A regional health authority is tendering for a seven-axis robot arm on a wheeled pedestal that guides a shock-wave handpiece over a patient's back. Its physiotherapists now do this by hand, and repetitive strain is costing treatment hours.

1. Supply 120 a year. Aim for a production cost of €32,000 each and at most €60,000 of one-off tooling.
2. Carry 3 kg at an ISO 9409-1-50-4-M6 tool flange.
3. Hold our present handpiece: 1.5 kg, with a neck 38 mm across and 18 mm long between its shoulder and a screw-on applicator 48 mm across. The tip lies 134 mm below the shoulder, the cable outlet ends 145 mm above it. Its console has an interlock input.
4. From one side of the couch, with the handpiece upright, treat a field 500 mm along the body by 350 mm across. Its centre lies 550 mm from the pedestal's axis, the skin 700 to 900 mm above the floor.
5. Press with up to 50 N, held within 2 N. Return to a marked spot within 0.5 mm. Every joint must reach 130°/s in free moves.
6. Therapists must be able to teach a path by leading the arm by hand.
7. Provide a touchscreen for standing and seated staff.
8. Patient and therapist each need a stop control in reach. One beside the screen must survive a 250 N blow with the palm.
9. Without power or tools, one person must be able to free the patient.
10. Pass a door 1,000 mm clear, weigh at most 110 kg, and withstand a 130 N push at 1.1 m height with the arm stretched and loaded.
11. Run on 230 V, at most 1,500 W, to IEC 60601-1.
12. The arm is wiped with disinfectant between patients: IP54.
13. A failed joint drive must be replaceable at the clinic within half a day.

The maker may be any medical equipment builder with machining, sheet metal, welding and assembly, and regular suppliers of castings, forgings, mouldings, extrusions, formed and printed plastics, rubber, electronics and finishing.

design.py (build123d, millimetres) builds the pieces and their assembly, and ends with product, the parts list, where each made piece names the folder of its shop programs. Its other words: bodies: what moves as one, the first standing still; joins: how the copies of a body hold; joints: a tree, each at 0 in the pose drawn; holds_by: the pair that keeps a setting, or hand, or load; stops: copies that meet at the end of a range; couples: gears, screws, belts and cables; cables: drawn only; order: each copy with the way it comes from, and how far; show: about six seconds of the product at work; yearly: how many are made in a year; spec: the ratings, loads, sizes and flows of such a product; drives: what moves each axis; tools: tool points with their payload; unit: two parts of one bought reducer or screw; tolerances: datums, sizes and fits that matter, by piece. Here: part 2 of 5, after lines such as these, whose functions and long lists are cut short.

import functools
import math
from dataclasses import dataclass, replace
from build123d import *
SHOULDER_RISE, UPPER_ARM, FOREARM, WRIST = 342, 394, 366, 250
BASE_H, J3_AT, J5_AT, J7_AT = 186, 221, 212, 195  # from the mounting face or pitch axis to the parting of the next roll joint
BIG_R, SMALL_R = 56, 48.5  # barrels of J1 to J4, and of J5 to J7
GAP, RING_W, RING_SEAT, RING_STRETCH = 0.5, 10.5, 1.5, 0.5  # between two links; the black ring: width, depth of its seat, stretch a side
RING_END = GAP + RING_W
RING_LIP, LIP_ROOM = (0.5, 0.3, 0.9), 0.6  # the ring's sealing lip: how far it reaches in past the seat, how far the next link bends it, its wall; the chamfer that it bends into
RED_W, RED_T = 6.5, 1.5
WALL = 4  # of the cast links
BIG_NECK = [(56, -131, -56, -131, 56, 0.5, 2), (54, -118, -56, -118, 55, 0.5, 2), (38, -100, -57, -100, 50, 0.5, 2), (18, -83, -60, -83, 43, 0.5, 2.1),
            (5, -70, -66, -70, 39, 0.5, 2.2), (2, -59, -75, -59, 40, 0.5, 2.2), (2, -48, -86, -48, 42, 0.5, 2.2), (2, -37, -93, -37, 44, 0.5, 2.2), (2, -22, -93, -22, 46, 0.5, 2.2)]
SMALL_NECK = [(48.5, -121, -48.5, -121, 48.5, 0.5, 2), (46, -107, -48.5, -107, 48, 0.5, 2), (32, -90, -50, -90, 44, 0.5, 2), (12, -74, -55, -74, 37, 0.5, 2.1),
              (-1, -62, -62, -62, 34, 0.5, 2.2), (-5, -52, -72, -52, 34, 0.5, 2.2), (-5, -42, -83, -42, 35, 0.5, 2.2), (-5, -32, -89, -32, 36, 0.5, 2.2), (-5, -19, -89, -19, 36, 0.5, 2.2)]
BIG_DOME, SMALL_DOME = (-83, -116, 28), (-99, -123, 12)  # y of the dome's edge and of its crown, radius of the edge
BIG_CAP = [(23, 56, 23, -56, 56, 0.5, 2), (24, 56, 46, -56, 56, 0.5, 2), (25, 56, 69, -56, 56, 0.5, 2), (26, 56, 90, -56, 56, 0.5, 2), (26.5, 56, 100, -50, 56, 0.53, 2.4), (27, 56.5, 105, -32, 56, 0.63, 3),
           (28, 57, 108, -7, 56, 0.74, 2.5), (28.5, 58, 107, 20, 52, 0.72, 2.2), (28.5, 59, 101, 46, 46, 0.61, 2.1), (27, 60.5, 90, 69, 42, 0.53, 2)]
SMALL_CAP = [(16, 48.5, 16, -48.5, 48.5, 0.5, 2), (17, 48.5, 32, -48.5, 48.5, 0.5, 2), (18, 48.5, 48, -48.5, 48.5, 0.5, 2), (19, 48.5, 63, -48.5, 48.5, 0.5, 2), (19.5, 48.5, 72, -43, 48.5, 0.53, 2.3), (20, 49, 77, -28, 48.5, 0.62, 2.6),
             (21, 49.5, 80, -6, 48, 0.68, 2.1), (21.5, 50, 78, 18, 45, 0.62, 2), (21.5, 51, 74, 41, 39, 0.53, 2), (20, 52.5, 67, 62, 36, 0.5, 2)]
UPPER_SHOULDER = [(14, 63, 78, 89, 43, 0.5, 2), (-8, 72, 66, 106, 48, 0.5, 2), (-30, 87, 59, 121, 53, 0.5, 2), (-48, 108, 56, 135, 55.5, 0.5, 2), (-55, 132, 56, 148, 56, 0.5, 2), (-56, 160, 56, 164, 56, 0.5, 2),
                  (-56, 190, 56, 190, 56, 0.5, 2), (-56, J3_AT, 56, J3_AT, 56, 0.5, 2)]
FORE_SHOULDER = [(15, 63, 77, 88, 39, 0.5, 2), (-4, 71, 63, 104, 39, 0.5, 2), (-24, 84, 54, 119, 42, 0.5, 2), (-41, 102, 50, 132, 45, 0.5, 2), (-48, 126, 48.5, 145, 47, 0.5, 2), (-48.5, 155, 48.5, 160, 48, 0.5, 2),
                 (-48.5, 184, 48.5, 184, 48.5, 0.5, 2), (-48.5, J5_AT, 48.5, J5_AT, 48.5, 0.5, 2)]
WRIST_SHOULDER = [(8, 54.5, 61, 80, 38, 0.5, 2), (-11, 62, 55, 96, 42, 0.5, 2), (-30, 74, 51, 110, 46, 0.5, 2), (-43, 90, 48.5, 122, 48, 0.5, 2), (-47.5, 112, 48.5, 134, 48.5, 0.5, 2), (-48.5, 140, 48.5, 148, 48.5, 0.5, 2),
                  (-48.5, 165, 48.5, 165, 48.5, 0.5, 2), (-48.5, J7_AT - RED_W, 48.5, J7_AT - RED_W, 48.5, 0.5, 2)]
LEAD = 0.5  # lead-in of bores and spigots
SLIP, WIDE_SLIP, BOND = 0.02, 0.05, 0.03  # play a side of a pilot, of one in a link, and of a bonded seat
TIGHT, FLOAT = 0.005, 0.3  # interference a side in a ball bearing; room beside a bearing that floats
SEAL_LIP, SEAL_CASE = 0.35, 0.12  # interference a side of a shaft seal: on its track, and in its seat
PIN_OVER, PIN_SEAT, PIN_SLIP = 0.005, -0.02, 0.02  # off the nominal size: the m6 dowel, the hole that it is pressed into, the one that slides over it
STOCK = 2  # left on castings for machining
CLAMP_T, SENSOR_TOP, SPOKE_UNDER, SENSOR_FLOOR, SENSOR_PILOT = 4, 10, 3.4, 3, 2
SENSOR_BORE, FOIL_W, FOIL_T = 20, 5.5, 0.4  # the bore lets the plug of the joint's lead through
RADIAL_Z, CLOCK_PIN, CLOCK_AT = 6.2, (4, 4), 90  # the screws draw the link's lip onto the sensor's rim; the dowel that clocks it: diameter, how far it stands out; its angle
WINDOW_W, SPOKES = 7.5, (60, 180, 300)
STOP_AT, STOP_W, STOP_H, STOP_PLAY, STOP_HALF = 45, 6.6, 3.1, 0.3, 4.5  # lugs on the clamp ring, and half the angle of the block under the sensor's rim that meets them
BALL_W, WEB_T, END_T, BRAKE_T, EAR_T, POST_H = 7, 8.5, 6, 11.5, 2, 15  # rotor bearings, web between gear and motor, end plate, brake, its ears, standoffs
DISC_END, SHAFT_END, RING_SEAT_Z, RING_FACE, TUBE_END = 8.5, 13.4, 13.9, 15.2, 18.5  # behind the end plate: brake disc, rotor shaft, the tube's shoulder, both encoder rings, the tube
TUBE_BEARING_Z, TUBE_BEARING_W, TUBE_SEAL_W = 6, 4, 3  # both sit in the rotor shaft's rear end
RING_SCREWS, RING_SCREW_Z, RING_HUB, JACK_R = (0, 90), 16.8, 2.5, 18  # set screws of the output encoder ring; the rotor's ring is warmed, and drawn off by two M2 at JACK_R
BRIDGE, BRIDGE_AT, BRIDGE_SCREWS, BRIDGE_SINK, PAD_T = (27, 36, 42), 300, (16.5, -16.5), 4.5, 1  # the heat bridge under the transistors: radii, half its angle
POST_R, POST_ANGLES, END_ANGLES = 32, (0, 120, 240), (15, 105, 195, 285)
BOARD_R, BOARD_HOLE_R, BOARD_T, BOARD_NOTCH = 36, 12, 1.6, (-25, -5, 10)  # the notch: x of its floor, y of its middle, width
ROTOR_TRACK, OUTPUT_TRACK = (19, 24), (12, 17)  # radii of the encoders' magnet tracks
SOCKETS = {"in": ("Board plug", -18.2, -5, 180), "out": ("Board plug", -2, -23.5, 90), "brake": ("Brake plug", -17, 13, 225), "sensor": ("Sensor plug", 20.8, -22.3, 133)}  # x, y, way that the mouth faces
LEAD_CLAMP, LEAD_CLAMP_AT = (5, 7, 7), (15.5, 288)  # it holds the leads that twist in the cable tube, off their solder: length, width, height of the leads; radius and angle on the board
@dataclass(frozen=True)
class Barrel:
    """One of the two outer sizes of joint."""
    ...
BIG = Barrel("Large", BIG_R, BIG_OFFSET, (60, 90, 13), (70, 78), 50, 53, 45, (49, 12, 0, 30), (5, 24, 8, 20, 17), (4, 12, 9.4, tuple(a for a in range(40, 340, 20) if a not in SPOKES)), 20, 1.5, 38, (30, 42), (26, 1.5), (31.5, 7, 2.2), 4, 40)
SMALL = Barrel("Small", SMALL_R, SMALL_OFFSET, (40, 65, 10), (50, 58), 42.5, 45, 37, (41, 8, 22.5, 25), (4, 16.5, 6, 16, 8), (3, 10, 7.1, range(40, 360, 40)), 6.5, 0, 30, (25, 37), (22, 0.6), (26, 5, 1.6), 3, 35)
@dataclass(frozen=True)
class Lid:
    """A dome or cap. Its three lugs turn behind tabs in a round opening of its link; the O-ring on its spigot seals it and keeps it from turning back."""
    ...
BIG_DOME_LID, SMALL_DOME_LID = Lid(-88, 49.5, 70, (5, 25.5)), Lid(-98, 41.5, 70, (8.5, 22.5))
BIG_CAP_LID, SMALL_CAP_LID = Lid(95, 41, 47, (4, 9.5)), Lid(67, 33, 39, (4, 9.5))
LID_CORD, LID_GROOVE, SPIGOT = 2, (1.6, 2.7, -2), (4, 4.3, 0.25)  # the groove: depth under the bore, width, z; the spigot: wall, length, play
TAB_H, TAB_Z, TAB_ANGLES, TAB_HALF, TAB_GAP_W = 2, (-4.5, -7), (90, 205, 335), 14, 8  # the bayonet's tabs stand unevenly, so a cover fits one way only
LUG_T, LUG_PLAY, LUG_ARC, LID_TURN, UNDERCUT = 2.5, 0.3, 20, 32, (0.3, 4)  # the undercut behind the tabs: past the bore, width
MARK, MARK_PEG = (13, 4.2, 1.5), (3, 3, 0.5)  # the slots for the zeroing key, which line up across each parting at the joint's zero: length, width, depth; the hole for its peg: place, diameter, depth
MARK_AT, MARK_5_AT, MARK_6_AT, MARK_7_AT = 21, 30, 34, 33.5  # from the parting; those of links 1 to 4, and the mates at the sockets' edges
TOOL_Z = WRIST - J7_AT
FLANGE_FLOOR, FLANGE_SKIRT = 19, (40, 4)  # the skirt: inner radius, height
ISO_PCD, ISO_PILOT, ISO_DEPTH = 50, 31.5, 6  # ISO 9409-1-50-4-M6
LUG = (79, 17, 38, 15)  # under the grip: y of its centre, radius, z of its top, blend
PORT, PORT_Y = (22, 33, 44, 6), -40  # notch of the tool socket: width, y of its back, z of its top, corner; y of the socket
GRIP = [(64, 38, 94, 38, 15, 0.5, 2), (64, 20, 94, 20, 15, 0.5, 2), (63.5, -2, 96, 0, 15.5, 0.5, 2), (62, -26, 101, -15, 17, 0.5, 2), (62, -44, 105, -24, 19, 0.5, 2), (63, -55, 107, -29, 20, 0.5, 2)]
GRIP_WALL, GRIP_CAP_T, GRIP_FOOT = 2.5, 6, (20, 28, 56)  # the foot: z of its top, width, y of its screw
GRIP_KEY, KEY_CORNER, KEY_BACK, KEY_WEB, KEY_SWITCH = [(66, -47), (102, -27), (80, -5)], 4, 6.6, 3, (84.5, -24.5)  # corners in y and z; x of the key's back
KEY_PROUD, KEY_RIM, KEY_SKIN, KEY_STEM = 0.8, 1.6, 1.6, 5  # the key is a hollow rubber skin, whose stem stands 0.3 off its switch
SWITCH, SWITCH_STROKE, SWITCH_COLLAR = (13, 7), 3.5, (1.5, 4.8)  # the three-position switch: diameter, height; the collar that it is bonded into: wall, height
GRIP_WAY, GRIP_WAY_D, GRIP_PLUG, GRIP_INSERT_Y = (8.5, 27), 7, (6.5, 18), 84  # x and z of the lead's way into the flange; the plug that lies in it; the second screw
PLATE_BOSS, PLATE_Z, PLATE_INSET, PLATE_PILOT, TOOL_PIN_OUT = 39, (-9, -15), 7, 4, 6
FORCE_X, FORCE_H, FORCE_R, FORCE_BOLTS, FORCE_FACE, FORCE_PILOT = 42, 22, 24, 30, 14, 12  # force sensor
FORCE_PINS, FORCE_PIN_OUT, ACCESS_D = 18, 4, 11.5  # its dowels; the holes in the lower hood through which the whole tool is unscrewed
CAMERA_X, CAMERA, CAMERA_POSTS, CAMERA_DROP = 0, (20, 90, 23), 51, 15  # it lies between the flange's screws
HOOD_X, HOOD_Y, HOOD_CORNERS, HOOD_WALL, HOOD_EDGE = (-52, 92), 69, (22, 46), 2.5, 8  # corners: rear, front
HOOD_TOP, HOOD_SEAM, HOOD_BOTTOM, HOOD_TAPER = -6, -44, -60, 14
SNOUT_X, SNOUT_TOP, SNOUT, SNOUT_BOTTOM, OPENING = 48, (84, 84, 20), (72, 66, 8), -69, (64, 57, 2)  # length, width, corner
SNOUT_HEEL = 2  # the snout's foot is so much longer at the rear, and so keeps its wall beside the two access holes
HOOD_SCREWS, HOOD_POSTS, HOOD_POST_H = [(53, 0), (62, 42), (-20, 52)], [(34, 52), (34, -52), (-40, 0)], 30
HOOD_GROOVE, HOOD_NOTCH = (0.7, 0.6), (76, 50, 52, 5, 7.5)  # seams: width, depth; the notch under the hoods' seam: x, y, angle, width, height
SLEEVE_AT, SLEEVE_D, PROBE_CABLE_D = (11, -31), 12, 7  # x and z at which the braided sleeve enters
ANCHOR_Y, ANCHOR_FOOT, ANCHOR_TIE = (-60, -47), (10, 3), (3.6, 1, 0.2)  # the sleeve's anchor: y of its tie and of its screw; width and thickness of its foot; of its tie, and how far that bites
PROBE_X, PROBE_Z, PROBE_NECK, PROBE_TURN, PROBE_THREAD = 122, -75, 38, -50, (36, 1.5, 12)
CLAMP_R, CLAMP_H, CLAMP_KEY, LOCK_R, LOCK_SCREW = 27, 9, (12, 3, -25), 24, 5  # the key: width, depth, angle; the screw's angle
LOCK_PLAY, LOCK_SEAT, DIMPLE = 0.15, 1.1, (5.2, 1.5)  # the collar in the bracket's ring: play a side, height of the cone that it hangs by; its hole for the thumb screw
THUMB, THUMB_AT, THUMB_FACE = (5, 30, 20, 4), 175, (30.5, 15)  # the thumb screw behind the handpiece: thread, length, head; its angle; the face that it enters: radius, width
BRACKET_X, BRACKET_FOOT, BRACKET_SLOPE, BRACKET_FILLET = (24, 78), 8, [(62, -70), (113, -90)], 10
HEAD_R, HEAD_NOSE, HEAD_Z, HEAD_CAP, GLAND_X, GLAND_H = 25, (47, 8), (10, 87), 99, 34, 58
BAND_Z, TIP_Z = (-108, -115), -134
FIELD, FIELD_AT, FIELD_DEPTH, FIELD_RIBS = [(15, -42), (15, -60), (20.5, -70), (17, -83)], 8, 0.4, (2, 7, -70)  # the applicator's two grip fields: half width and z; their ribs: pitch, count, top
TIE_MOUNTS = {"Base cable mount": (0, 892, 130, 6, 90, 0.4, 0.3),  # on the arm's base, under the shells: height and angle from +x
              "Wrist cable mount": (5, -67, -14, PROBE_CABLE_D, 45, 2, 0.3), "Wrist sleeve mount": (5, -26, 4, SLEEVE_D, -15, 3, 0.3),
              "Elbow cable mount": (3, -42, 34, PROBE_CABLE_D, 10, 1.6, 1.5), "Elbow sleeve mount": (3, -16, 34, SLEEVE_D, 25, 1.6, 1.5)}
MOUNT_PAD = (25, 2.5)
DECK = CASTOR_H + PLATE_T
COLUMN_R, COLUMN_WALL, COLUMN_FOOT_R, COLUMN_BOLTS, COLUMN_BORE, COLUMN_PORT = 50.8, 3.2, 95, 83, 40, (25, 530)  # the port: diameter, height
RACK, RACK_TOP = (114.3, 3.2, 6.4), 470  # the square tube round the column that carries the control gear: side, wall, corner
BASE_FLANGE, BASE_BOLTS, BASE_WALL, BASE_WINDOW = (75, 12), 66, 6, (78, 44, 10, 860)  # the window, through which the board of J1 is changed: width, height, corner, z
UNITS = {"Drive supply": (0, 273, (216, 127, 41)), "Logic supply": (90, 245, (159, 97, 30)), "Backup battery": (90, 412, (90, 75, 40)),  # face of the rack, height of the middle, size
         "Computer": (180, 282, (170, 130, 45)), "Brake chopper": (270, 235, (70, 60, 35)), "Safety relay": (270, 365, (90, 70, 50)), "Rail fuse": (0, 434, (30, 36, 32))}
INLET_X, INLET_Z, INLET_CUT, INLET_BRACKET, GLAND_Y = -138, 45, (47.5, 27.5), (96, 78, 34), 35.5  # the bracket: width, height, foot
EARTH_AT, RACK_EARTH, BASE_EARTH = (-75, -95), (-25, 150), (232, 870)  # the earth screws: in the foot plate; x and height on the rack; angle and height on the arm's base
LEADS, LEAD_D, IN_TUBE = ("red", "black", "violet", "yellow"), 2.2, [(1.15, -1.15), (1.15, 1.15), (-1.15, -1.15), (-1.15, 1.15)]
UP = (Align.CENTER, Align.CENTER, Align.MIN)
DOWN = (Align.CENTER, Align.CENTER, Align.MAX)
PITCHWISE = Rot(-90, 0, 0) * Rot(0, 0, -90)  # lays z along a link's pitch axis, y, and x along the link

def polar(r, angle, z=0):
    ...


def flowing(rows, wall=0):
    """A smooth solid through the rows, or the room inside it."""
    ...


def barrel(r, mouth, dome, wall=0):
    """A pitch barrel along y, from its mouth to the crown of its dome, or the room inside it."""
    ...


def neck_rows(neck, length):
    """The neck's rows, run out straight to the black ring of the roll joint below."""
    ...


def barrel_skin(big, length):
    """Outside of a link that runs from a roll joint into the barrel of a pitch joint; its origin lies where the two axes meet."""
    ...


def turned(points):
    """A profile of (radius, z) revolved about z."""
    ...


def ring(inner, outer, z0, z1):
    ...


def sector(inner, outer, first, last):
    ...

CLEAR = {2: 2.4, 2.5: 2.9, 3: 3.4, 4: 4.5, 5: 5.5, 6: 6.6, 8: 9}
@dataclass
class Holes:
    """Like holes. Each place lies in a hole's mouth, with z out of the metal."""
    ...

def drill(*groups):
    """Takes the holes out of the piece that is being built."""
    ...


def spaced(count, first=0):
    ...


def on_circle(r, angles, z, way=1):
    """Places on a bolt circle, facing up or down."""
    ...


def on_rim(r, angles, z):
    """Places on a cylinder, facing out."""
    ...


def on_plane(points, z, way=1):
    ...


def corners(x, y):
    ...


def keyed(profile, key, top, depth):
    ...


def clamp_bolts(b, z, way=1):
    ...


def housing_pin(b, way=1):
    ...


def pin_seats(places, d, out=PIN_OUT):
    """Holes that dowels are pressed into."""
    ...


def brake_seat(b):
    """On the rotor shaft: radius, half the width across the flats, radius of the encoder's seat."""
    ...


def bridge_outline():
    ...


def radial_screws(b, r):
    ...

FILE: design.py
def make_windings(g):
    inner, outer, tall = g.motor[3] / 2 + 1.3, g.motor[0] / 2 - 2, g.motor[2]
    with BuildPart() as windings:
        for z, way in ((g.stack_front, 1), (g.stack_back, -1)):
            add(turned([(inner, z), (outer, z), (outer, z + way * tall, 1.2), (inner, z + way * tall, 1.2)]))
            with Locations((0, 0, z + way * tall)):
                with PolarLocations((inner + outer) / 2, 18, start_angle=10):
                    Box(outer - inner + 2, 0.9, 1.5 * tall, mode=Mode.SUBTRACT)
    return windings.part


def make_magnet_ring(g):
    outer = g.motor[3] / 2 - 0.6
    with BuildPart() as rotor:
        add(ring(g.motor[4] / 2, outer, g.stack_back - 2, g.stack_front + 2))
        with Locations((0, 0, g.stack_back - 2)):
            with PolarLocations(outer, 20):
                Box(4, 0.5, g.motor[1] + 4, align=UP, mode=Mode.SUBTRACT)
    return rotor.part


def make_ball_inner(bore, outside, width=BALL_W):
    race, edge = 0.16 * (outside - bore), 0.025 * (outside - bore)
    return turned([(bore / 2, 0, edge), (bore / 2 + race, 0), (bore / 2 + race, width), (bore / 2, width, edge)])


def make_ball_outer(bore, outside, width=BALL_W):
    a, b, c, edge = bore / 2 + 0.16 * (outside - bore) + 0.05, outside / 2 - 0.14 * (outside - bore), outside / 2, 0.025 * (outside - bore)
    return turned([(a, edge), (b, edge), (b, 0), (c, 0, edge), (c, width, edge), (b, width), (b, width - edge), (a, width - edge)])


def cross_track(b):
    """Radius of the crossed rollers' circle, half a roller's diagonal, z of the middle."""
    return (b.cross[0] + b.cross[1]) / 4 - 0.4, 0.26 * b.cross[2], -CLAMP_T - b.cross[2] / 2


def make_cross_outer(b):
    p, h, z = cross_track(b)
    return turned([(p + 0.25, b.bearing_back), (b.cross[1] / 2, b.bearing_back, LEAD), (b.cross[1] / 2, -CLAMP_T, LEAD), (p + 0.25, -CLAMP_T), (p + 0.25, z + h), (p + 0.25 + h, z), (p + 0.25, z - h)])


def make_cross_inner(b):
    p, h, z = cross_track(b)
    return turned([(b.cross[0] / 2, b.bearing_back, LEAD), (p - 0.25, b.bearing_back), (p - 0.25, z - h), (p, z - h), (p + h + 0.2, z), (p, z + h), (p - 0.25, z + h), (p - 0.25, -CLAMP_T), (b.cross[0] / 2, -CLAMP_T, LEAD)])


def make_lip_seal(b):
    shaft, bore = b.seal[0] / 2, b.seal[1] / 2
    return turned([(bore, -0.1), (bore, 0.3 - CLAMP_T), (bore - 1.3, 0.3 - CLAMP_T), (bore - 1.3, -1.3), (shaft + 1.7, -1.3), (shaft + 0.8, -3.2), (shaft - SEAL_LIP, -2.8), (shaft + 1, -0.1)])


def make_tube_seal(g):
    """It keeps the gear's grease from the encoders and the board; z = 0 is its back."""
    shaft, bore = g.tube_bearing[0] / 2, g.tube_bearing[1] / 2 + SEAL_CASE
    return turned([(bore, 0), (bore, TUBE_SEAL_W), (bore - 1, TUBE_SEAL_W), (bore - 1, 1), (shaft + 1.3, 1), (shaft + 0.6, 2.5), (shaft - SEAL_LIP, 2.2), (shaft + 0.7, 0)])


def make_gauge_foil(b):
    """Three strain gauge pairs, one on each spoke, wired to a full bridge on a polyimide ring."""
    with BuildPart() as foil:
        with BuildSketch(Plane.XY.offset(SENSOR_TOP)):
            Circle(b.foil_r + FOIL_W)
            Circle(b.foil_r, mode=Mode.SUBTRACT)
            with PolarLocations((b.foil_r + b.rim) / 2, len(SPOKES), SPOKES[0]):
                Rectangle(b.rim - b.foil_r - 2, b.spoke - 2)
        extrude(amount=FOIL_T)
    return foil.part


def gauge_plug_place(b):
    return Pos(b.foil_r + FOIL_W / 2, 0, SENSOR_TOP + FOIL_T) * Rot(0, 0, 180)


def make_heat_pad():
    with BuildPart() as pad:
        extrude(bridge_outline(), amount=PAD_T, dir=(0, 0, 1))
    return pad.part


def make_brake_body(b):
    """z = 0 is its mounting face; springs press the disc unless the coil is fed."""
    r, bore = b.brake[0], b.rear[0] / 2 + 2.5
    with BuildPart() as brake:
        add(turned([(bore, 0), (r, 0), (r, -BRAKE_T, LEAD), (bore, -BRAKE_T), (bore, -4.6), (r - 2, -4.6), (r - 2, -EAR_T), (bore, -EAR_T)]))
        with BuildSketch() as ears:
            with PolarLocations((r + POST_R) / 2 + 1, len(POST_ANGLES)):
                RectangleRounded(POST_R - r + 5, 7.5, 1)
            with PolarLocations(POST_R, len(POST_ANGLES)):
                Circle(CLEAR[3] / 2, mode=Mode.SUBTRACT)
        extrude(ears.sketch, amount=-EAR_T)
    return brake.part


def make_brake_disc(b):
    seat, flat, _ = brake_seat(b)
    with BuildPart() as disc:
        add(turned([(0, -0.5), (seat + 2.2, -0.5), (seat + 2.2, -2.1), (b.brake[0] - 3, -2.1), (b.brake[0] - 3, -4.5), (seat + 2.2, -4.5), (seat + 2.2, -DISC_END), (0, -DISC_END)]))
        with BuildSketch():
            Circle(seat + SLIP)
            Rectangle(2 * (flat + SLIP), 40, mode=Mode.INTERSECT)
        extrude(amount=-10, mode=Mode.SUBTRACT)
    return disc.part


def make_rotor_encoder(b):
    bore, (inner, outer), front = brake_seat(b)[2], ROTOR_TRACK, 3 - RING_FACE
    with BuildPart() as encoder:
        add(turned([(bore, -DISC_END, 0.3), (bore + RING_HUB, -DISC_END), (bore + RING_HUB, front), (outer, front), (outer, -RING_FACE), (inner, -RING_FACE), (inner, -SHAFT_END), (bore, -SHAFT_END)]))
        with Locations((JACK_R, 0, front), (-JACK_R, 0, front)):
            Hole(0.8)
    return encoder.part


def ring_screws(g):
    return on_rim(g.stub / 2 + RING_HUB, RING_SCREWS, -RING_SCREW_Z)


def make_output_encoder(g):
    bore, hub = g.stub / 2 + 2 * TIGHT, g.stub / 2 + RING_HUB
    with BuildPart() as encoder:
        add(turned([(bore, -RING_SEAT_Z, 0.1), (OUTPUT_TRACK[1], -RING_SEAT_Z), (OUTPUT_TRACK[1], -RING_FACE), (hub, -RING_FACE), (hub, -TUBE_END), (bore, -TUBE_END)]))
        drill(Holes(ring_screws(g), 2, RING_HUB + 0.3))
    return encoder.part


def make_read_head():
    with BuildPart() as head:
        Box(5, 5, 1.3, align=DOWN)
    return head.part


def make_plug(length, width, height):
    """The lead leaves along x."""
    with BuildPart() as plug:
        Box(length, width, height, align=UP)
        with Locations((length / 2, width / 2, height)):
            Box(0.7 * length, 0.2 * width, 0.3 * height, mode=Mode.SUBTRACT)  # the key
        with Locations((0.1 * length, 0, height)):
            Box(0.5, width, 0.8, mode=Mode.SUBTRACT)
    return plug.part


def lead_clamp_place():
    r, angle = LEAD_CLAMP_AT
    return Rot(0, 0, angle) * Pos(r, 0, BOARD_T)


def make_lead_clamp():
    """Two leads lie side by side in its eye, along x."""
    length, width, height = LEAD_CLAMP
    with BuildPart() as clamp:
        Box(length, width, 1.5, align=UP)
        Box(length / 2, width, height + LEAD_D / 2 + 1, align=UP)
        with BuildSketch(Plane.YZ):
            with Locations((0, height)):
                SlotOverall(2 * LEAD_D + 0.3, LEAD_D + 0.2)
        extrude(amount=length, both=True, mode=Mode.SUBTRACT)
    return clamp.part


def socket_place(which):
    _, x, y, way = SOCKETS[which]
    return Pos(x, y, BOARD_T) * Rot(0, 0, way)


# ---------------------------------------------------------------- links
ROLL_CLOCK = Rot(0, 0, -STOP_AT)  # a roll joint has one stop lug, on the link's x


@dataclass(frozen=True)
class Link:
    """A cast link. Its lip sits on the sensor of one joint and its socket takes the drive of the next; its origin lies on its pitch axis."""

    lip: Barrel
    socket: Barrel
    length: float  # from the pitch axis to the parting of its roll joint
    lid: Lid
    rows: tuple = ()  # only the links that start at a pitch joint
    mark: float = MARK_AT

    lip_at = property(lambda s: Pos(0, s.lip.offset, 0) * PITCHWISE if s.rows else Pos(0, 0, -s.length))
    socket_at = property(lambda s: Pos(0, 0, s.length) * ROLL_CLOCK if s.rows else Pos(0, s.socket.offset, 0) * PITCHWISE)
    lid_at = property(lambda s: Pos(0, s.lid.seat, 0) * Rot(-90 if s.rows else 90, 0, 0))


LINKS = {1: Link(BIG, BIG, SHOULDER_RISE - BASE_H, BIG_DOME_LID), 2: Link(BIG, BIG, J3_AT, BIG_CAP_LID, (*BIG_CAP, *UPPER_SHOULDER)),
         3: Link(BIG, BIG, UPPER_ARM - J3_AT, BIG_DOME_LID), 4: Link(BIG, SMALL, J5_AT, BIG_CAP_LID, (*BIG_CAP, *FORE_SHOULDER)),
         5: Link(SMALL, SMALL, FOREARM - J5_AT, SMALL_DOME_LID, mark=MARK_5_AT), 6: Link(SMALL, SMALL, J7_AT, SMALL_CAP_LID, (*SMALL_CAP, *WRIST_SHOULDER), MARK_6_AT)}
LEDGE_H, LIP_LEDGE = 8, 4


@functools.cache
def link_skin(link):
    return flowing(list(link.rows)) if link.rows else barrel_skin(link.lip is BIG, link.length)


@functools.cache
def link_outside(link):
    """The skin with the seats of the black ring and, on link 6, of the red one."""
    with BuildPart() as outside:
        add(link_skin(link))
        add(link.lip_at * ring(0, link.lip.seat, GAP, RING_END + 1))
        if link.length == J7_AT:
            add(link.socket_at * ring(0, SMALL_R - RED_T, -RED_W - 1, 0))
    return outside.part


@functools.cache
def link_core(link, prints=25):
    """The room that the sand core leaves, with its three prints."""
    s, b, lid = link.socket, link.lip, link.lid
    bore, skirt, lip, mouth, back = s.pilot - STOCK, s.flange - STOCK, b.lip - LIP_LEDGE, lid.opening - TAB_H - STOCK, TAB_Z[1] - 1
    out = s.r + 12 if link.rows else s.r + 1
    with BuildPart() as core:
        if link.rows:
            add(flowing(list(link.rows), WALL))
        else:
            add(barrel(s.r, s.offset - 1, BIG_DOME if s is BIG else SMALL_DOME, WALL))
            add(flowing(neck_rows(BIG_NECK if s is BIG else SMALL_NECK, link.length), WALL))
        add(link.socket_at * turned([(bore, 2), (out, 2), (out, s.ledge - LEDGE_H - out + s.pilot), (bore, s.ledge - LEDGE_H + STOCK)]), mode=Mode.SUBTRACT)
        add(link.lip_at * turned([(lip, 0), (b.r, 0), (b.r, RING_END + 2 + b.r - lip), (lip, RING_END + 2)]), mode=Mode.SUBTRACT)
        add(link.lid_at * turned([(0, 40), (lid.opening + 13, 40), (lid.opening + 13, back - 0.5), (mouth, back), (mouth, -1), (0, -1)]), mode=Mode.SUBTRACT)
        add(link.socket_at * turned([(0, s.ledge), (bore, s.ledge), (bore, s.ledge + STOCK), (skirt, s.ledge + STOCK + 0.5), (skirt, prints), (0, prints + 2)]))
        add(link.lip_at * turned([(0, RING_END + 1), (lip, RING_END + 1), (lip, -prints), (0, -prints - 2)]))
        add(link.lid_at * turned([(0, -2), (mouth, -2), (mouth, prints), (0, prints + 2)]))
    return core.part


def socket_profile(b):
    """What the drive's housing slides into."""
    return [(b.flange + LEAD, 1), (b.flange + LEAD, 0), (b.flange, -LEAD), (b.flange, b.ledge), (b.pilot, b.ledge, LEAD), (b.pilot, b.ledge - LEDGE_H - 1)]


def lip_profile(b):
    """What slides over the torque sensor."""
    return [(b.lip + LEAD, 0), (b.lip + LEAD, GAP), (b.lip, GAP + LEAD), (b.lip, SENSOR_TOP)]


def lip_room(b):
    """The chamfer round a link's lip, behind the black ring's."""
    return turned([(b.seat - LIP_ROOM - 1, GAP - 1), (b.seat + 0.2, GAP - 1), (b.seat + 0.2, GAP + LIP_ROOM + 0.2)])


def bored(profile):
    return turned([(0, profile[0][1]), *profile, (0, profile[-1][1])])


def socket_holes(b, at):
    return [Holes([at * p for p in clamp_bolts(b, b.ledge)], 3, b.bolts[3] + b.ledge + 1, "tap"), pin_seats([at * p for p in housing_pin(b)], b.pin)]


def lip_holes(b, at):
    return Holes([at * p for p in radial_screws(b, b.seat)], CLEAR[b.radial[0]], b.seat - b.lip + 1, sink=b.radial[2])


def clock_slot(b):
    """In the lip, for the sensor's dowel."""
    with BuildPart() as slot:
        with PolarLocations(b.lip + 2, 1, CLOCK_AT):
            Box(8, CLOCK_PIN[0] + PIN_SLIP, RADIAL_Z + CLOCK_PIN[0] / 2 + 0.5, align=UP)
    return slot.part


def key_slot():
    with BuildPart() as slot:
        with BuildSketch():
            SlotOverall(*MARK[:2])
        extrude(amount=MARK[2], both=True)
    return slot.part


def marks(number):
    """A link's slots for the zeroing key, at its lip and at its socket. They lie on -x, that of J1 on +y; at J7 the red ring's gap is the socket's."""
    link, roll = LINKS[number], Rot(0, -90, 0)
    pitch = roll * Rot(0, 0, 90)
    if link.rows:
        return [Pos(-link.lip.r, link.lip.offset + link.mark, 0) * pitch, *[Pos(-link.socket.r, 0, link.length) * roll] * (number < 6)]
    return [Rot(0, 0, -90 * (number == 1)) * Pos(-link.lip.r, 0, link.mark - link.length) * roll, Pos(-link.socket.r, link.socket.offset, 0) * pitch]


def peg_hole(mark):
    return Holes([mark * Pos(MARK_PEG[0], 0, -MARK[2])], *MARK_PEG[1:])


def link_holes(number):
    link = LINKS[number]
    return [*socket_holes(link.socket, link.socket_at), lip_holes(link.lip, link.lip_at), peg_hole(marks(number)[0])]


def tab_gaps(lid):
    """The middle lines of the gaps between the bayonet's tabs."""
    return [Edge.make_circle(lid.opening - TAB_GAP_W / 2, start_angle=a + TAB_HALF, end_angle=b - TAB_HALF) for a, b in zip(TAB_ANGLES, (*TAB_ANGLES[1:], TAB_ANGLES[0] + 360))]


def lid_opening(lid):
    """What is cut away for a dome or cap; z = 0 is its seat."""
    (top, back), (past, width), inner = TAB_Z, UNDERCUT, lid.opening - TAB_H
    with BuildPart() as opening:
        add(bored([(lid.rim + 0.25, 40), (lid.rim + 0.25, 0), (lid.opening, 0, LEAD), (lid.opening, top), (inner, top), (inner, back), (lid.opening + past, back), (lid.opening + past, back - width)]))
        with BuildSketch(Plane.XY.offset(back)):
            for middle in tab_gaps(lid):
                SlotArc(middle, TAB_GAP_W - 0.1)
        extrude(amount=top - back)
    return opening.part


def make_link(number):
    link = LINKS[number]
    with BuildPart() as casting:
        add(link_outside(link))
        add(link_core(link), mode=Mode.SUBTRACT)
        add(link.socket_at * bored(socket_profile(link.socket)), mode=Mode.SUBTRACT)
        add(link.lip_at * bored(lip_profile(link.lip)), mode=Mode.SUBTRACT)
        add(link.lip_at * lip_room(link.lip), mode=Mode.SUBTRACT)
        add(link.lip_at * clock_slot(link.lip), mode=Mode.SUBTRACT)
        add(link.lid_at * lid_opening(link.lid), mode=Mode.SUBTRACT)
        add([place * key_slot() for place in marks(number)], mode=Mode.SUBTRACT)
        drill(*link_holes(number))
    return casting.part


def lid_legs(lid):
    """Each has a lug that lies behind its tab, and a post that stops against the tab's end."""
    (_, length, play), r, under = SPIGOT, lid.opening - TAB_GAP_W / 2, TAB_Z[1] - LUG_PLAY
    ends = [angle + TAB_HALF for angle in TAB_ANGLES]
    with BuildPart() as legs:
        with BuildSketch(Plane.XY.offset(under)):
            for end in ends:
                add(sector(r - TAB_H, lid.opening - TAB_H - play, end - LUG_ARC, end))
                with Locations(polar(r, end)):
                    Circle(TAB_GAP_W / 2 - play)
            Circle(lid.opening - 1, mode=Mode.INTERSECT)
        extrude(amount=-length - under)
        with BuildSketch(Plane.XY.offset(under)):
            for end in ends:
                add(sector(r - TAB_H, lid.opening - play, end - LUG_ARC, end + 9))
        extrude(amount=-LUG_T)
        add(ring(0, lid.opening - play - SPIGOT[0], under - LUG_T, 0), mode=Mode.SUBTRACT)
    return legs.part

def make_lid(number):
    """The dome or cap that is cut from that link's skin; z = 0 is its seat."""
    link, lid, (wall, length, play), (depth, width, z) = LINKS[number], LINKS[number].lid, SPIGOT, LID_GROOVE
    spigot, inner = lid.opening - play, lid.opening - play - wall
    with BuildPart() as cover:
        add(link.lid_at.inverse() * link_skin(link))
        add(ring(0, lid.rim, 0, 40), mode=Mode.INTERSECT)
        with BuildSketch(Plane.XZ) as room:
            with BuildLine():
                Polyline((0, lid.room[1]), (0, 0), (inner, 0), (inner, lid.room[0]))
                TangentArc((0, lid.room[1]), (inner, lid.room[0]), tangent=(1, 0))
            make_face()
        revolve(room.sketch, axis=Axis.Z, mode=Mode.SUBTRACT)
        add(turned([(inner, 0), (spigot, 0), (spigot, -length, 0.3), (inner, -length)]))  # the spigot
        add(lid_legs(lid))
        add(ring(lid.opening - depth, lid.opening, z - width / 2, z + width / 2), mode=Mode.SUBTRACT)  # the O-ring's groove
    return cover.part


# ---------------------------------------------------------------- flange and grip
def iso_bolts(z, way=1):
    return on_circle(ISO_PCD / 2, spaced(4, 45), z, way)


def flange_outline():
    """The barrel with the lug under the grip."""
    with BuildSketch() as shape:
        Circle(SMALL.seat)
        with Locations((0, LUG[0] / 2)):
            SlotCenterToCenter(LUG[0], 2 * LUG[1], rotation=90)
        fillet([v for v in shape.vertices() if abs(abs(v.X) - LUG[1]) < 0.01 and v.Y < LUG[0] - 1], LUG[3])
    return shape.sketch


def port_outline():
    with BuildSketch() as shape:
        with Locations((0, -PORT[1] - 15)):
            RectangleRounded(PORT[0], 30, PORT[3])
    return shape.sketch


def flange_face_holes():
    return [Holes(iso_bolts(TOOL_Z), 6, 14, "tap"), Holes(on_circle(ISO_PCD / 2, [0], TOOL_Z), 6, 8, "ream"), Holes(on_plane([(0, PORT_Y)], PORT[2]), 8, 11, "tap", fine=1),
            Holes(on_plane([(0, GRIP_INSERT_Y)], TOOL_Z), CLEAR[4], TOOL_Z - LUG[2] + 1), Holes(on_plane([(0, GRIP_FOOT[2])], TOOL_Z), 4, TOOL_Z - LUG[2] + 2, "tap")]


FLANGE_MARK = Pos(-SMALL.seat, 0, MARK_7_AT) * Rot(0, -90, 0)


def flange_side_holes():
    x, z = GRIP_WAY
    return [lip_holes(SMALL, Pos()), Holes([Pos(x, SMALL.seat, z) * Rot(-90, 0, 0)], GRIP_WAY_D, 12), peg_hole(FLANGE_MARK)]


def make_flange():
    end = TOOL_Z + FLANGE_SKIRT[1]
    with BuildPart() as flange:
        add(ring(0, SMALL.seat, GAP, end))
        with BuildSketch(Plane.XY.offset(LUG[2])):
            add(flange_outline())
        extrude(amount=TOOL_Z - LUG[2])
        add(bored(lip_profile(SMALL)), mode=Mode.SUBTRACT)
        add(lip_room(SMALL), mode=Mode.SUBTRACT)
        add(clock_slot(SMALL), mode=Mode.SUBTRACT)
        add(ring(0, SMALL.lip - LIP_LEDGE, 0, TOOL_Z - FLANGE_FLOOR), mode=Mode.SUBTRACT)
        add(bored([(FLANGE_SKIRT[0], end), (FLANGE_SKIRT[0], TOOL_Z), (ISO_PILOT / 2, TOOL_Z, LEAD), (ISO_PILOT / 2, TOOL_Z - ISO_DEPTH)]), mode=Mode.SUBTRACT)
        with BuildSketch(Plane.XY.offset(PORT[2])):
            add(port_outline())
        extrude(amount=end - PORT[2], mode=Mode.SUBTRACT)
        add(FLANGE_MARK * key_slot(), mode=Mode.SUBTRACT)
        drill(*flange_face_holes(), *flange_side_holes())
    return flange.part


def make_tool_socket():
    """An M8 panel socket under its cap."""
    return turned([(0, -8), (4, -8, 0.5), (4, 0), (5.5, 0), (5.5, 2), (4.6, 2), (4.6, 3), (5.2, 3), (5.2, 10, 1), (0, 10)])


def key_prism(play=0):
    """The outline of an enabling key, from its back outward."""
    with BuildPart() as prism:
        with BuildSketch(Plane.YZ.offset(KEY_BACK)) as shape:
            Polygon(*GRIP_KEY, align=None)
            fillet(shape.vertices(), KEY_CORNER)
            if play:
                offset(amount=play)
        extrude(amount=20, dir=(1, 0, 0))
    return prism.part


GRIP_TOP = Plane(origin=(0, (GRIP[-1][0] + GRIP[-1][2]) / 2, (GRIP[-1][1] + GRIP[-1][3]) / 2), x_dir=(1, 0, 0), z_dir=(0, GRIP[-1][3] - GRIP[-1][1], GRIP[-1][0] - GRIP[-1][2])).location
GRIP_PLUG_AT = Pos(GRIP_WAY[0], SMALL.seat - GRIP_PLUG[1] / 2, GRIP_WAY[1]) * Rot(-90, 0, 0)
GRIP_OVAL = (GRIP[-1][4], math.dist(GRIP[-1][:2], GRIP[-1][2:4]) / 2)


def switch_seats():
    """On the web; x points to the grip's foot."""
    return [Pos(side * KEY_WEB / 2, *KEY_SWITCH) * Rot(0, side * 90, 0) * Rot(0, 0, 90 + 90 * side) for side in (1, -1)]


def switch_collar():
    """The switch's leads leave through its notch."""
    (wall, height), bore = SWITCH_COLLAR, SWITCH[0] / 2 + 0.2
    with BuildPart() as collar:
        add(turned([(bore, 0), (SWITCH[0] / 2 + wall, 0), (SWITCH[0] / 2 + wall, height), (bore, height, 0.4)]))
        with Locations((SWITCH[0] / 2, 0, 1.5)):
            Box(6, 5, height, align=UP, mode=Mode.SUBTRACT)
    return collar.part


def make_grip():
    top, width, screw = GRIP_FOOT
    floor, beyond = (GRIP[0][0], LUG[2] - 8, GRIP[0][2], LUG[2] - 8, *GRIP[0][4:]), (64, -62, 109, -35, *GRIP[-1][4:])
    with BuildPart() as grip:
        add(flowing(GRIP))
        with BuildSketch(Plane.XY.offset(top)):
            with Locations((0, 59)):
                Rectangle(width, 40)
            Circle(SMALL.seat + 0.3, mode=Mode.SUBTRACT)
        extrude(amount=LUG[2] - top)
        add(flowing([floor, *GRIP[1:], beyond], GRIP_WALL), mode=Mode.SUBTRACT)
        add([key_prism(0.1), key_prism(0.1).mirror(Plane.YZ)], mode=Mode.SUBTRACT)
        with BuildPart():  # the web that carries both switches
            with Locations((0, *KEY_SWITCH)):
                Box(KEY_WEB, 60, SWITCH[0] + 2 * SWITCH_COLLAR[0] + 1)
            add(flowing(GRIP, 1), mode=Mode.INTERSECT)
            with Locations(GRIP_TOP):
                Box(60, 60, 4, mode=Mode.SUBTRACT)
        for seat in switch_seats():
            add(seat * switch_collar())
        with Locations(Pos(0, screw, top) * Rot(180, 0, 0)):
            CounterBoreHole(CLEAR[4] / 2, 3.9, 4.5)
        with Locations((0, GRIP_INSERT_Y, LUG[2])):
            Hole(2.5, 7)
        with Locations(Pos(GRIP_WAY[0], 59, GRIP_WAY[1]) * Rot(90, 0, 0)):
            Cylinder(GRIP_WAY_D / 2, 40, mode=Mode.SUBTRACT)
    return grip.part


def key_hollow():
    with BuildPart() as hollow:
        add(flowing(GRIP, KEY_SKIN - KEY_PROUD))
        add(key_prism(-KEY_RIM), mode=Mode.INTERSECT)
        with Locations(switch_seats()[0] * Pos(0, 0, SWITCH[1] + SWITCH_STROKE + 0.3)):
            Cylinder(KEY_STEM / 2, 20, align=UP, mode=Mode.SUBTRACT)
    return hollow.part


def make_enabling_key(side):
    """A rubber key that stands a little proud of the grip."""
    with BuildPart() as key:
        add(flowing(GRIP, -KEY_PROUD))
        add(key_prism(), mode=Mode.INTERSECT)
        add(key_hollow(), mode=Mode.SUBTRACT)
        if side < 0:
            mirror(about=Plane.YZ, mode=Mode.REPLACE)
    return key.part


def make_key_switch():
    r, height = SWITCH[0] / 2, SWITCH[1]
    return turned([(0, 0), (r, 0, 0.3), (r, height, 0.5), (3, height), (3, height + SWITCH_STROKE, 0.5), (0, height + SWITCH_STROKE)])


def make_grip_plug():
    r, length = GRIP_PLUG[0] / 2, GRIP_PLUG[1]
    return turned([(0, 0), (r, 0, 0.8), (r, length / 2 - 0.2), (r - 0.4, length / 2), (r, length / 2 + 0.2), (r, length, 0.8), (0, length)])


def make_grip_cap():
    with BuildPart() as cap:
        with BuildSketch():
            Ellipse(*GRIP_OVAL)
        extrude(amount=GRIP_CAP_T)
        chamfer(cap.edges().sort_by(Axis.Z)[-1], 1)
        with BuildSketch():
            Ellipse(GRIP_OVAL[0] - 3.5, GRIP_OVAL[1] - 5)
        extrude(amount=-1.5)
        Box(10, 4, 20, mode=Mode.SUBTRACT)  # for the keypad's tail
    return cap.part


def make_keypad():
    with BuildPart() as pad:
        with BuildSketch():
            Ellipse(GRIP_OVAL[0] - 2, GRIP_OVAL[1] - 2)
        extrude(amount=2)
        with Locations((0, 0, 2)):
            with GridLocations(13, 12, 2, 3):
                Cylinder(4, 0.5, align=UP)
    return pad.part


# ---------------------------------------------------------------- tool
def hood_outline(inset=0):
    with BuildSketch() as shape:
        with Locations((sum(HOOD_X) / 2, 0)):
            Rectangle(HOOD_X[1] - HOOD_X[0] - 2 * inset, 2 * (HOOD_Y - inset))
        fillet(shape.vertices().group_by(Axis.X)[0], HOOD_CORNERS[0] - inset)
        fillet(shape.vertices().group_by(Axis.X)[-1], HOOD_CORNERS[1] - inset)
    return shape.sketch


def force_bolts(z):
    return [Pos(FORCE_X, 0, 0) * p for p in on_circle(FORCE_BOLTS, spaced(4), z, -1)]


def face_bolts(z):
    return [Pos(FORCE_X, 0, 0) * p for p in on_circle(FORCE_FACE, (60, 120, 240, 300), z, -1)]


def force_pins(z):
    return on_plane([(FORCE_X + x, y) for x, y, _ in (polar(FORCE_PINS, angle) for angle in (90, 270))], z, -1)


def face_pin(z, way=1):
    return on_plane([(FORCE_X + FORCE_FACE, 0)], z, way)


CAMERA_FEET = [(CAMERA_X, CAMERA_POSTS), (CAMERA_X, -CAMERA_POSTS)]
ANCHOR_SCREW = (SLEEVE_AT[0], ANCHOR_Y[1])
BOLT_SEAT, FORCE_Z = PLATE_Z[1] + 6.5, PLATE_Z[1] - FORCE_H


def tool_plate_holes():
    """From above, and from below."""
    return ([Holes(iso_bolts(0), CLEAR[6], 1 - PLATE_Z[1]), pin_seats(on_circle(ISO_PCD / 2, [180], 0), 6, TOOL_PIN_OUT), Holes(on_plane(HOOD_SCREWS, PLATE_Z[0]), 3, 7.5, "tap")],
            [Holes(force_bolts(PLATE_Z[1]), 4, 8, "tap"), Holes(on_plane([*CAMERA_FEET, *HOOD_POSTS, ANCHOR_SCREW], PLATE_Z[1], -1), 3, 7.5, "tap"), pin_seats(force_pins(PLATE_Z[1]), 3, FORCE_PIN_OUT)])


def make_tool_plate():
    with BuildPart() as plate:
        with BuildSketch(Plane.XY.offset(PLATE_Z[1])):
            add(hood_outline(PLATE_INSET))
        extrude(amount=PLATE_Z[0] - PLATE_Z[1])
        add(turned([(0, PLATE_Z[0]), (PLATE_BOSS, PLATE_Z[0]), (PLATE_BOSS, 0), (ISO_PILOT / 2 - SLIP, 0), (ISO_PILOT / 2 - SLIP, PLATE_PILOT, LEAD), (0, PLATE_PILOT)]))
        with Locations(*iso_bolts(BOLT_SEAT, -1)):
            Cylinder(5.5, 10, align=UP, mode=Mode.SUBTRACT)
        drill(*sum(tool_plate_holes(), []))
    return plate.part


def hood_body(inset):
    with BuildPart() as body:
        with BuildSketch(Plane.XY.offset(HOOD_SEAM)):
            add(hood_outline(inset))
        extrude(amount=HOOD_TOP - inset - HOOD_SEAM)
        fillet(body.edges().group_by(Axis.Z)[-1], HOOD_EDGE - inset)
    return body.part


def make_upper_hood():
    with BuildPart() as hood:
        add(hood_body(0))
        with BuildPart(mode=Mode.SUBTRACT):  # the seams, across its top and down to the sleeve and from the flange to the front, are grooves in one piece
            with Locations((SLEEVE_AT[0], 0, SLEEVE_AT[1])):
                Box(HOOD_GROOVE[0], 200, 40, align=UP)
            with Locations((HOOD_X[1], 0, HOOD_SEAM)):
                Box(HOOD_X[1] * 2, HOOD_GROOVE[0], 60, align=UP)
            add(hood_body(HOOD_GROOVE[1]), mode=Mode.SUBTRACT)
        add(hood_body(HOOD_WALL), mode=Mode.SUBTRACT)
        Hole(PLATE_BOSS + 0.3, 20)
        with Locations(*on_plane(HOOD_SCREWS, PLATE_Z[0])):
            Cylinder(4.5, 1, align=UP)
        drill(Holes(on_plane(HOOD_SCREWS, HOOD_TOP), CLEAR[3], 4, sink=6.8), Holes([Pos(SLEEVE_AT[0], -HOOD_Y, SLEEVE_AT[1]) * Rot(90, 0, 0)], SLEEVE_D + 3, 4))
    return hood.part


def belly(inset):
    """The lower hood's tapered body with its snout."""
    with BuildPart() as body:
        for z, more in ((HOOD_SEAM, 0), (HOOD_BOTTOM + inset, HOOD_TAPER - inset * 0.9)):
            with BuildSketch(Plane.XY.offset(z)):
                add(hood_outline(1.3 * inset + more))
        loft()
        for z, (length, width, corner), heel in ((HOOD_SEAM, SNOUT_TOP, 0), (SNOUT_BOTTOM + inset, SNOUT, SNOUT_HEEL)):
            with BuildSketch(Plane.XY.offset(z)):
                with Locations((SNOUT_X - heel / 2, 0)):
                    RectangleRounded(length + heel - 2 * inset, width - 2 * inset, corner - inset)
        loft()
    return body.part


def make_lower_hood():
    seat = PLATE_Z[1] - HOOD_POST_H
    with BuildPart() as hood:
        add(belly(0))
        with BuildPart(mode=Mode.SUBTRACT):
            x, y, angle, width, height = HOOD_NOTCH
            with Locations(*[Pos(x, side * y, HOOD_SEAM - 1) * Rot(0, 0, side * angle) for side in (1, -1)]):
                Box(24, width, height, align=DOWN)
            add(belly(1), mode=Mode.SUBTRACT)
        add(belly(HOOD_WALL), mode=Mode.SUBTRACT)
        with BuildSketch(Plane.XY.offset(HOOD_SEAM - 1)):  # the lip that locates it in the upper hood
            add(hood_outline(HOOD_WALL + 0.3))
            add(hood_outline(HOOD_WALL + 2), mode=Mode.SUBTRACT)
        extrude(amount=3)
        with BuildPart():
            with Locations(*on_plane(HOOD_POSTS, seat)):
                Cylinder(4.8, 20, align=DOWN)
            add(belly(1), mode=Mode.INTERSECT)
        with Locations(*on_plane(HOOD_POSTS, seat - 3, -1)):
            Cylinder(3.2, 20, align=UP, mode=Mode.SUBTRACT)
            Hole(CLEAR[3] / 2, 4)
        with BuildSketch(Plane.XY.offset(HOOD_BOTTOM + 4)):
            with Locations((SNOUT_X, 0)):
                RectangleRounded(*OPENING)
            with Locations((CAMERA_X, 0)):  # the camera looks out here
                SlotOverall(CAMERA[1] - 12, CAMERA[0] - 5, rotation=90)
            with Locations(*iso_bolts(0)):
                Circle(ACCESS_D / 2)
        extrude(amount=-20, mode=Mode.SUBTRACT)
    return hood.part


def make_force_sensor():
    top = PLATE_Z[1]
    with BuildPart() as sensor:
        add(Pos(FORCE_X, 0, 0) * turned([(0, top), (FORCE_R, top), (FORCE_R, FORCE_Z + 3, 1), (18, FORCE_Z + 3), (18, FORCE_Z, LEAD),
                                         (FORCE_PILOT / 2 - SLIP, FORCE_Z), (FORCE_PILOT / 2 - SLIP, FORCE_Z - 3, LEAD), (0, FORCE_Z - 3)]))
        with BuildSketch(Plane.XY.offset(top)):
            with Locations((FORCE_X, 0)):
                for turn in (0, 90):
                    SlotCenterToCenter(2 * FORCE_BOLTS, 9, rotation=turn)
        extrude(amount=-4)
        with Locations(*force_bolts(top - 4)):
            Hole(CLEAR[4] / 2, 5)
        with Locations(*face_bolts(FORCE_Z)):
            Hole(2, 8)
        drill(Holes([place * Rot(180, 0, 0) for place in force_pins(top)] + face_pin(FORCE_Z, -1), 3 + 2 * PIN_SLIP, FORCE_PIN_OUT + 1))
    return sensor.part


def make_camera():
    """z = 0 is its back; it looks down."""
    with BuildPart() as camera:
        with BuildSketch():
            SlotOverall(CAMERA[1], CAMERA[0], rotation=90)
        extrude(amount=-CAMERA[2])
        with BuildSketch():
            SlotCenterToCenter(2 * CAMERA_POSTS, 9, rotation=90)
            with GridLocations(0, 2 * CAMERA_POSTS, 1, 2):
                Circle(CLEAR[3] / 2, mode=Mode.SUBTRACT)
        extrude(amount=-2)
        with Locations((0, 0, -CAMERA[2])):
            with GridLocations(0, 18, 1, 4):
                Hole(4.5, 1)
    return camera.part


def make_sleeve_anchor():
    """Screwed under the tool plate, it grips the braided sleeve, and keeps its pull off the leads of camera and force sensor; z = 0 is the plate, at the screw."""
    (width, thick), (band, wall, bite) = ANCHOR_FOOT, ANCHOR_TIE
    reach, drop, bore = ANCHOR_Y[1] - ANCHOR_Y[0], PLATE_Z[1] - SLEEVE_AT[1], SLEEVE_D / 2 - bite
    with BuildPart() as anchor:
        with BuildSketch():
            Circle(width / 2)
            Rectangle(width, reach, align=(Align.CENTER, Align.MAX))
            Circle(CLEAR[3] / 2, mode=Mode.SUBTRACT)
        extrude(amount=-thick)
        with BuildSketch(Plane.XZ.offset(reach)):
            Rectangle(width, drop, align=(Align.CENTER, Align.MAX))
            with Locations((0, -drop)):
                Circle(bore + wall)
                with Locations((bore + 2.5, 0)):  # the tie's head
                    Rectangle(4.5, 4.5)
                Circle(bore, mode=Mode.SUBTRACT)
        extrude(amount=band / 2, both=True)
    return anchor.part


def bracket_side():
    """In x and z; the seat of the lock collar is cut out of it afterwards."""
    rear, front = BRACKET_X
    knee, toe = BRACKET_SLOPE
    end, under = PROBE_X + CLAMP_R + 1, FORCE_Z - BRACKET_FOOT
    with BuildSketch() as shape:
        Polygon((rear, under), (knee[0], under), knee, toe, (end, toe[1]), (end, PROBE_Z), (front, PROBE_Z), (front, FORCE_Z), (rear, FORCE_Z), align=None)
        fillet([v for v in shape.vertices() if (v.X, v.Y) in ((knee[0], under), (front, PROBE_Z))], BRACKET_FILLET)
    return shape.sketch


def bracket_plan():
    with BuildSketch() as shape:
        with Locations((PROBE_X / 2 - 10, 0)):
            SlotCenterToCenter(PROBE_X + 20, 2 * CLAMP_R)
    return shape.sketch


PROBE_AT = Pos(PROBE_X, 0, PROBE_Z) * Rot(0, 0, PROBE_TURN)
KEY_AT = Rot(0, 0, CLAMP_KEY[2]) * Pos((PROBE_NECK / 2 + CLAMP_R) / 2, 0, 0)


def thumb_place(r):
    return on_rim(r, [THUMB_AT], -CLAMP_H / 2)[0]


def thumb_notch():
    """It gives the thumb screw a square face in the bracket's side."""
    r, width = THUMB_FACE
    with BuildSketch() as shape:
        with Locations(Pos(PROBE_X, 0) * Rot(0, 0, PROBE_TURN + THUMB_AT) * Pos(r + 12, 0)):
            RectangleRounded(24, width, 4.5)
    return shape.sketch


def bracket_holes():
    return [Holes(face_bolts(FORCE_Z - BRACKET_FOOT), CLEAR[4], BRACKET_FOOT + 1), Holes(on_plane([(FORCE_X, 0)], FORCE_Z - BRACKET_FOOT, -1), FORCE_PILOT, BRACKET_FOOT + 1, "ream"),
            pin_seats(face_pin(FORCE_Z), 3, FORCE_PIN_OUT), Holes([PROBE_AT * thumb_place(THUMB_FACE[0])], THUMB[0], THUMB_FACE[0] - LOCK_R + 2, "tap")]


def make_offset_bracket():
    """Its ring passes collar and applicator, so the handpiece lifts straight off the patient."""
    bore, seat = LOCK_R + LOCK_PLAY, LOCK_SEAT - LOCK_PLAY
    with BuildPart() as bracket:
        with BuildSketch(Plane.XZ):
            add(bracket_side())
        extrude(amount=CLAMP_R, both=True)
        with BuildSketch():
            add(bracket_plan())
        extrude(amount=-100, mode=Mode.INTERSECT)
        with Locations(PROBE_AT * Pos(0, 0, -CLAMP_H)):
            Cylinder(CLAMP_R + 2, 20, align=DOWN, mode=Mode.SUBTRACT)
        add(PROBE_AT * bored([(bore + seat, 0), (bore, -seat), (bore, -CLAMP_H)]), mode=Mode.SUBTRACT)
        with Locations(PROBE_AT * KEY_AT):
            Box(16, CLAMP_KEY[0], 2 * CLAMP_KEY[1], mode=Mode.SUBTRACT)
        with BuildSketch(Plane.XY.offset(PROBE_Z)):
            add(thumb_notch())
        extrude(amount=-2 * CLAMP_H, mode=Mode.SUBTRACT)
        drill(*bracket_holes())
    return bracket.part


def lock_collar_profile():
    bore, brim = PROBE_NECK / 2 + 0.05, LOCK_R + LOCK_SEAT - 0.3
    return [(bore, 0, LEAD), (brim, 0), (brim, -0.3), (LOCK_R, -LOCK_SEAT), (LOCK_R, -2 * CLAMP_H, LEAD), (bore, -2 * CLAMP_H, LEAD)]


def lock_collar_holes():
    return [Holes(on_rim(LOCK_R, [LOCK_SCREW], -1.5 * CLAMP_H), 6, 8, "tap"), Holes([thumb_place(LOCK_R)], *DIMPLE)]


def make_lock_collar():
    """It stays on the handpiece's neck, shut in by the applicator; z = 0 is the shoulder."""
    with BuildPart() as collar:
        add(turned(lock_collar_profile()))
        with Locations(KEY_AT):
            Box(16, CLAMP_KEY[0], 2 * CLAMP_KEY[1], mode=Mode.SUBTRACT)
        drill(*lock_collar_holes())
    return collar.part


def make_thumb_screw():
    """Its cone point bears in the collar's hole; z = 0 is the point."""
    d, length, head, height = THUMB
    with BuildPart() as screw:
        add(turned([(0, 0.3), (0.5, 0.3), (d / 2, 0.3 * d), (d / 2, length), (head / 2, length, 0.5), (head / 2, length + height, 0.5), (0, length + height)]))
        with Locations((0, 0, length)):
            with PolarLocations(head / 2, 24):
                Box(0.7, 0.7, 3 * height, rotation=(0, 0, 45), mode=Mode.SUBTRACT)
    return screw.part


# ---------------------------------------------------------------- the bought handpiece; z = 0 is its shoulder, x points to its nose
HEAD_FLANK = math.degrees(math.asin((HEAD_R - HEAD_NOSE[1]) / HEAD_NOSE[0]))
DISPLAY_AT = Rot(0, 0, -HEAD_FLANK) * Pos(22, HEAD_R, sum(HEAD_Z) / 2 - 1.5) * Rot(-90, 0, 0)


def teardrop(z0, z1):
    with BuildPart() as drop:
        with BuildSketch(Plane.XY.offset(z0)):
            Circle(HEAD_R)
            with Locations((HEAD_NOSE[0], 0)):
                Circle(HEAD_NOSE[1])
            Polygon(*[(x + r * math.sin(math.radians(HEAD_FLANK)), side * r * math.cos(math.radians(HEAD_FLANK))) for x, r, side in ((0, HEAD_R, -1), (*HEAD_NOSE, -1), (*HEAD_NOSE, 1), (0, HEAD_R, 1))], align=None)
        extrude(amount=z1 - z0)
    return drop.part


def make_handpiece_body():
    neck, thread, end = PROBE_NECK / 2, PROBE_THREAD[0] / 2, -2 * CLAMP_H - PROBE_THREAD[2]
    with BuildPart() as body:
        add(turned([(0, end), (thread, end, 1), (thread, -2 * CLAMP_H + 0.5), (neck, -2 * CLAMP_H + 0.5, LEAD), (neck, 0), (22, 0), (22, HEAD_Z[1]), (HEAD_R - 1, HEAD_Z[1]), (HEAD_R - 1, HEAD_CAP - 7, 1), (0, HEAD_CAP - 7)]))
        add(teardrop(HEAD_Z[0] - 3, HEAD_Z[0]))
        add(teardrop(HEAD_Z[1] - 3, HEAD_Z[1]))
        with Locations(KEY_AT * Pos(-3.5, 0, 0)):
            Box(4, CLAMP_KEY[0] - 0.2, 2 * CLAMP_KEY[1] - 0.4)
        with Locations((sum(HEAD_NOSE) - 6, 0, HEAD_Z[1])):
            Hole(2.5, 0.6)
        add(Pos(sum(HEAD_NOSE) - 6, 0, HEAD_Z[1] - 0.6) * keyed([(0, 0), (2.2, 0), (2.2, 0.9, 0.4), (0, 0.9)], 1.5, 0.9, 0.8))  # the screw of its top
    return body.part


def make_handpiece_sleeve():
    with BuildPart() as sleeve:
        add(teardrop(HEAD_Z[0], HEAD_Z[1] - 3))
        Hole(22, 100)
    return sleeve.part


def make_handpiece_cap():
    return turned([(0, HEAD_CAP - 7), (HEAD_R - 3, HEAD_CAP - 7), (HEAD_R, HEAD_CAP - 5), (HEAD_R, HEAD_CAP - 2, 0.6), (0, HEAD_CAP)])


def make_handpiece_display():
    with BuildPart() as panel:
        with BuildSketch():
            RectangleRounded(40, HEAD_Z[1] - HEAD_Z[0] - 4, 2)
        extrude(amount=0.8)
        with BuildSketch(Plane.XY.offset(0.8)):
            with Locations((0, -13)):
                Rectangle(30, 18)
            with Locations((0, 15), *[(x, 15 + y) for x, y in corners(10, 10)]):
                Circle(4.5)
        extrude(amount=-0.4, mode=Mode.SUBTRACT)
    return panel.part


def make_handpiece_gland():
    """A strain relief with a hexagon and six ribs; the cable leaves along z."""
    bore, ribs = PROBE_CABLE_D / 2 + 0.1, [(22 + 5.6 * k, 6.6 - 0.2 * k) for k in range(6)]
    with BuildPart() as gland:
        add(turned([(bore, 0), (9.3, 0), (9.3, 2.5), (6, 2.5), *[p for z, r in ribs for p in ((r - 1.5, z), (r, z + 1.4), (r, z + 3), (r - 1.5, z + 4.4))], (4.8, GLAND_H - 2), (4.8, GLAND_H), (bore, GLAND_H)]))
        with BuildSketch(Plane.XY.offset(2.5)):
            RegularPolygon(7.5, 6, major_radius=False)
            Circle(bore, mode=Mode.SUBTRACT)
        extrude(amount=17.5)
    return gland.part


def make_applicator():
    top, thread, waist, (pitch, count, rib_top) = -2 * CLAMP_H, PROBE_THREAD[0] / 2, 22.5, FIELD_RIBS
    with BuildPart() as applicator:
        add(turned([(0, top - PROBE_THREAD[2] - 2), (thread, top - PROBE_THREAD[2] - 2), (thread, top), (24, top, 0.6), (24, -36), (waist, -39), (waist, -84), (23.8, -94), (23.8, -95.5), (23.1, -96), (23.8, -96.5),
                    (23.8, -99), (22.6, -100), (22.6, BAND_Z[0] + 2), (20.5, BAND_Z[0]), (20.5, BAND_Z[1]), (21, BAND_Z[1]), (20, -122), (17.5, -128), (14, TIP_Z + 2), (9, TIP_Z), (0, TIP_Z)]))
        with BuildPart(mode=Mode.SUBTRACT):
            with BuildSketch(Plane.YZ.rotated((0, 0, FIELD_AT))):
                Polygon(*FIELD, *[(-y, z) for y, z in FIELD[::-1]], align=None)
                with Locations((0, rib_top)):
                    with GridLocations(pitch, 0, count, 1):
                        Rectangle(pitch / 2, 20, align=(Align.CENTER, Align.MAX), mode=Mode.SUBTRACT)
            extrude(amount=30, both=True)
            add(ring(0, waist - FIELD_DEPTH, TIP_Z, 0), mode=Mode.SUBTRACT)
    return applicator.part


def make_applicator_band():
    with BuildPart() as band:
        add(ring(20.5, 21.6, *BAND_Z[::-1]))
        with Locations(*on_rim(21.6, spaced(12), sum(BAND_Z) / 2)):
            Box(4.5, 2.5, 1.2, mode=Mode.SUBTRACT)
    return band.part


def make_console_plug():
    return turned([(0, 0), (7, 0), (7, 12), (9, 12), (9, 42, 1), (6.5, 46), (5, 66), (0, 66)])


def tie_eye(name):
    """The middle of a mount's tie; the cable runs along x."""
    _, _, _, cable, slant, off, _ = TIE_MOUNTS[name]
    return Pos(0, 0, MOUNT_PAD[1] + off + cable / 2) * Rot(0, 0, slant)


def make_tie_mount(name):
    """A pad bent to a barrel, whose axis lies along y under it, and the tie round its cable."""
    number, _, _, cable, _, off, play = TIE_MOUNTS[name]
    r, (side, thick), eye = LINKS[number].socket.r if number else BIG_R, MOUNT_PAD, cable / 2 + play
    with BuildPart() as mount:
        Box(side, side, 2 * thick)
        with Locations(Pos(0, 0, -r) * Rot(90, 0, 0)):
            Cylinder(r + 0.05, 2 * side, mode=Mode.SUBTRACT)
        with Locations(tie_eye(name)):
            Box(3.6, 5, cable / 2 + off + 0.5, align=DOWN)
        with Locations(tie_eye(name) * Rot(0, 90, 0)):
            Cylinder(eye + 1, 3.6)
            with Locations((1, -eye - 2.3, 0)):
                Box(4.5, 4.5, 5.5)
            Cylinder(eye, 6, mode=Mode.SUBTRACT)
    return mount.part


# ---------------------------------------------------------------- pedestal: frame
def column_bolts(z):
    return on_circle(COLUMN_BOLTS, spaced(6, 30), z)


def base_bolts(z):
    return on_circle(BASE_BOLTS, spaced(4, 45), z)


def on_rack(angle, z):
    """On a face of the rack, with x up."""
    return Rot(0, 0, angle) * Pos(RACK[0] / 2, 0, z) * Rot(0, 90, 0) * Rot(0, 0, 180)


def unit_at(name):
    return on_rack(*UNITS[name][:2])


def strip_half(name):
    return min(UNITS[name][2][1] / 2 - 14, 28)


def unit_screws(name, z):
    x, y = UNITS[name][2][0] / 2 + 6, strip_half(name) + 8
    return on_plane([(x, y), (-x, -y)], z)


def earth_screws():
    """In the foot plate, the rack and the arm's base; each tag points along y."""
    return [Pos(*EARTH_AT, DECK), on_rack(180, RACK_EARTH[1]) * Pos(0, RACK_EARTH[0], 0), on_rim(BIG_R, BASE_EARTH[:1], BASE_EARTH[1])[0] * Rot(0, 0, -90)]


def inlet_screws(z):
    return on_plane([(INLET_X + INLET_BRACKET[2] - 9, side * (INLET_BRACKET[0] / 2 - 8)) for side in (1, -1)], z)
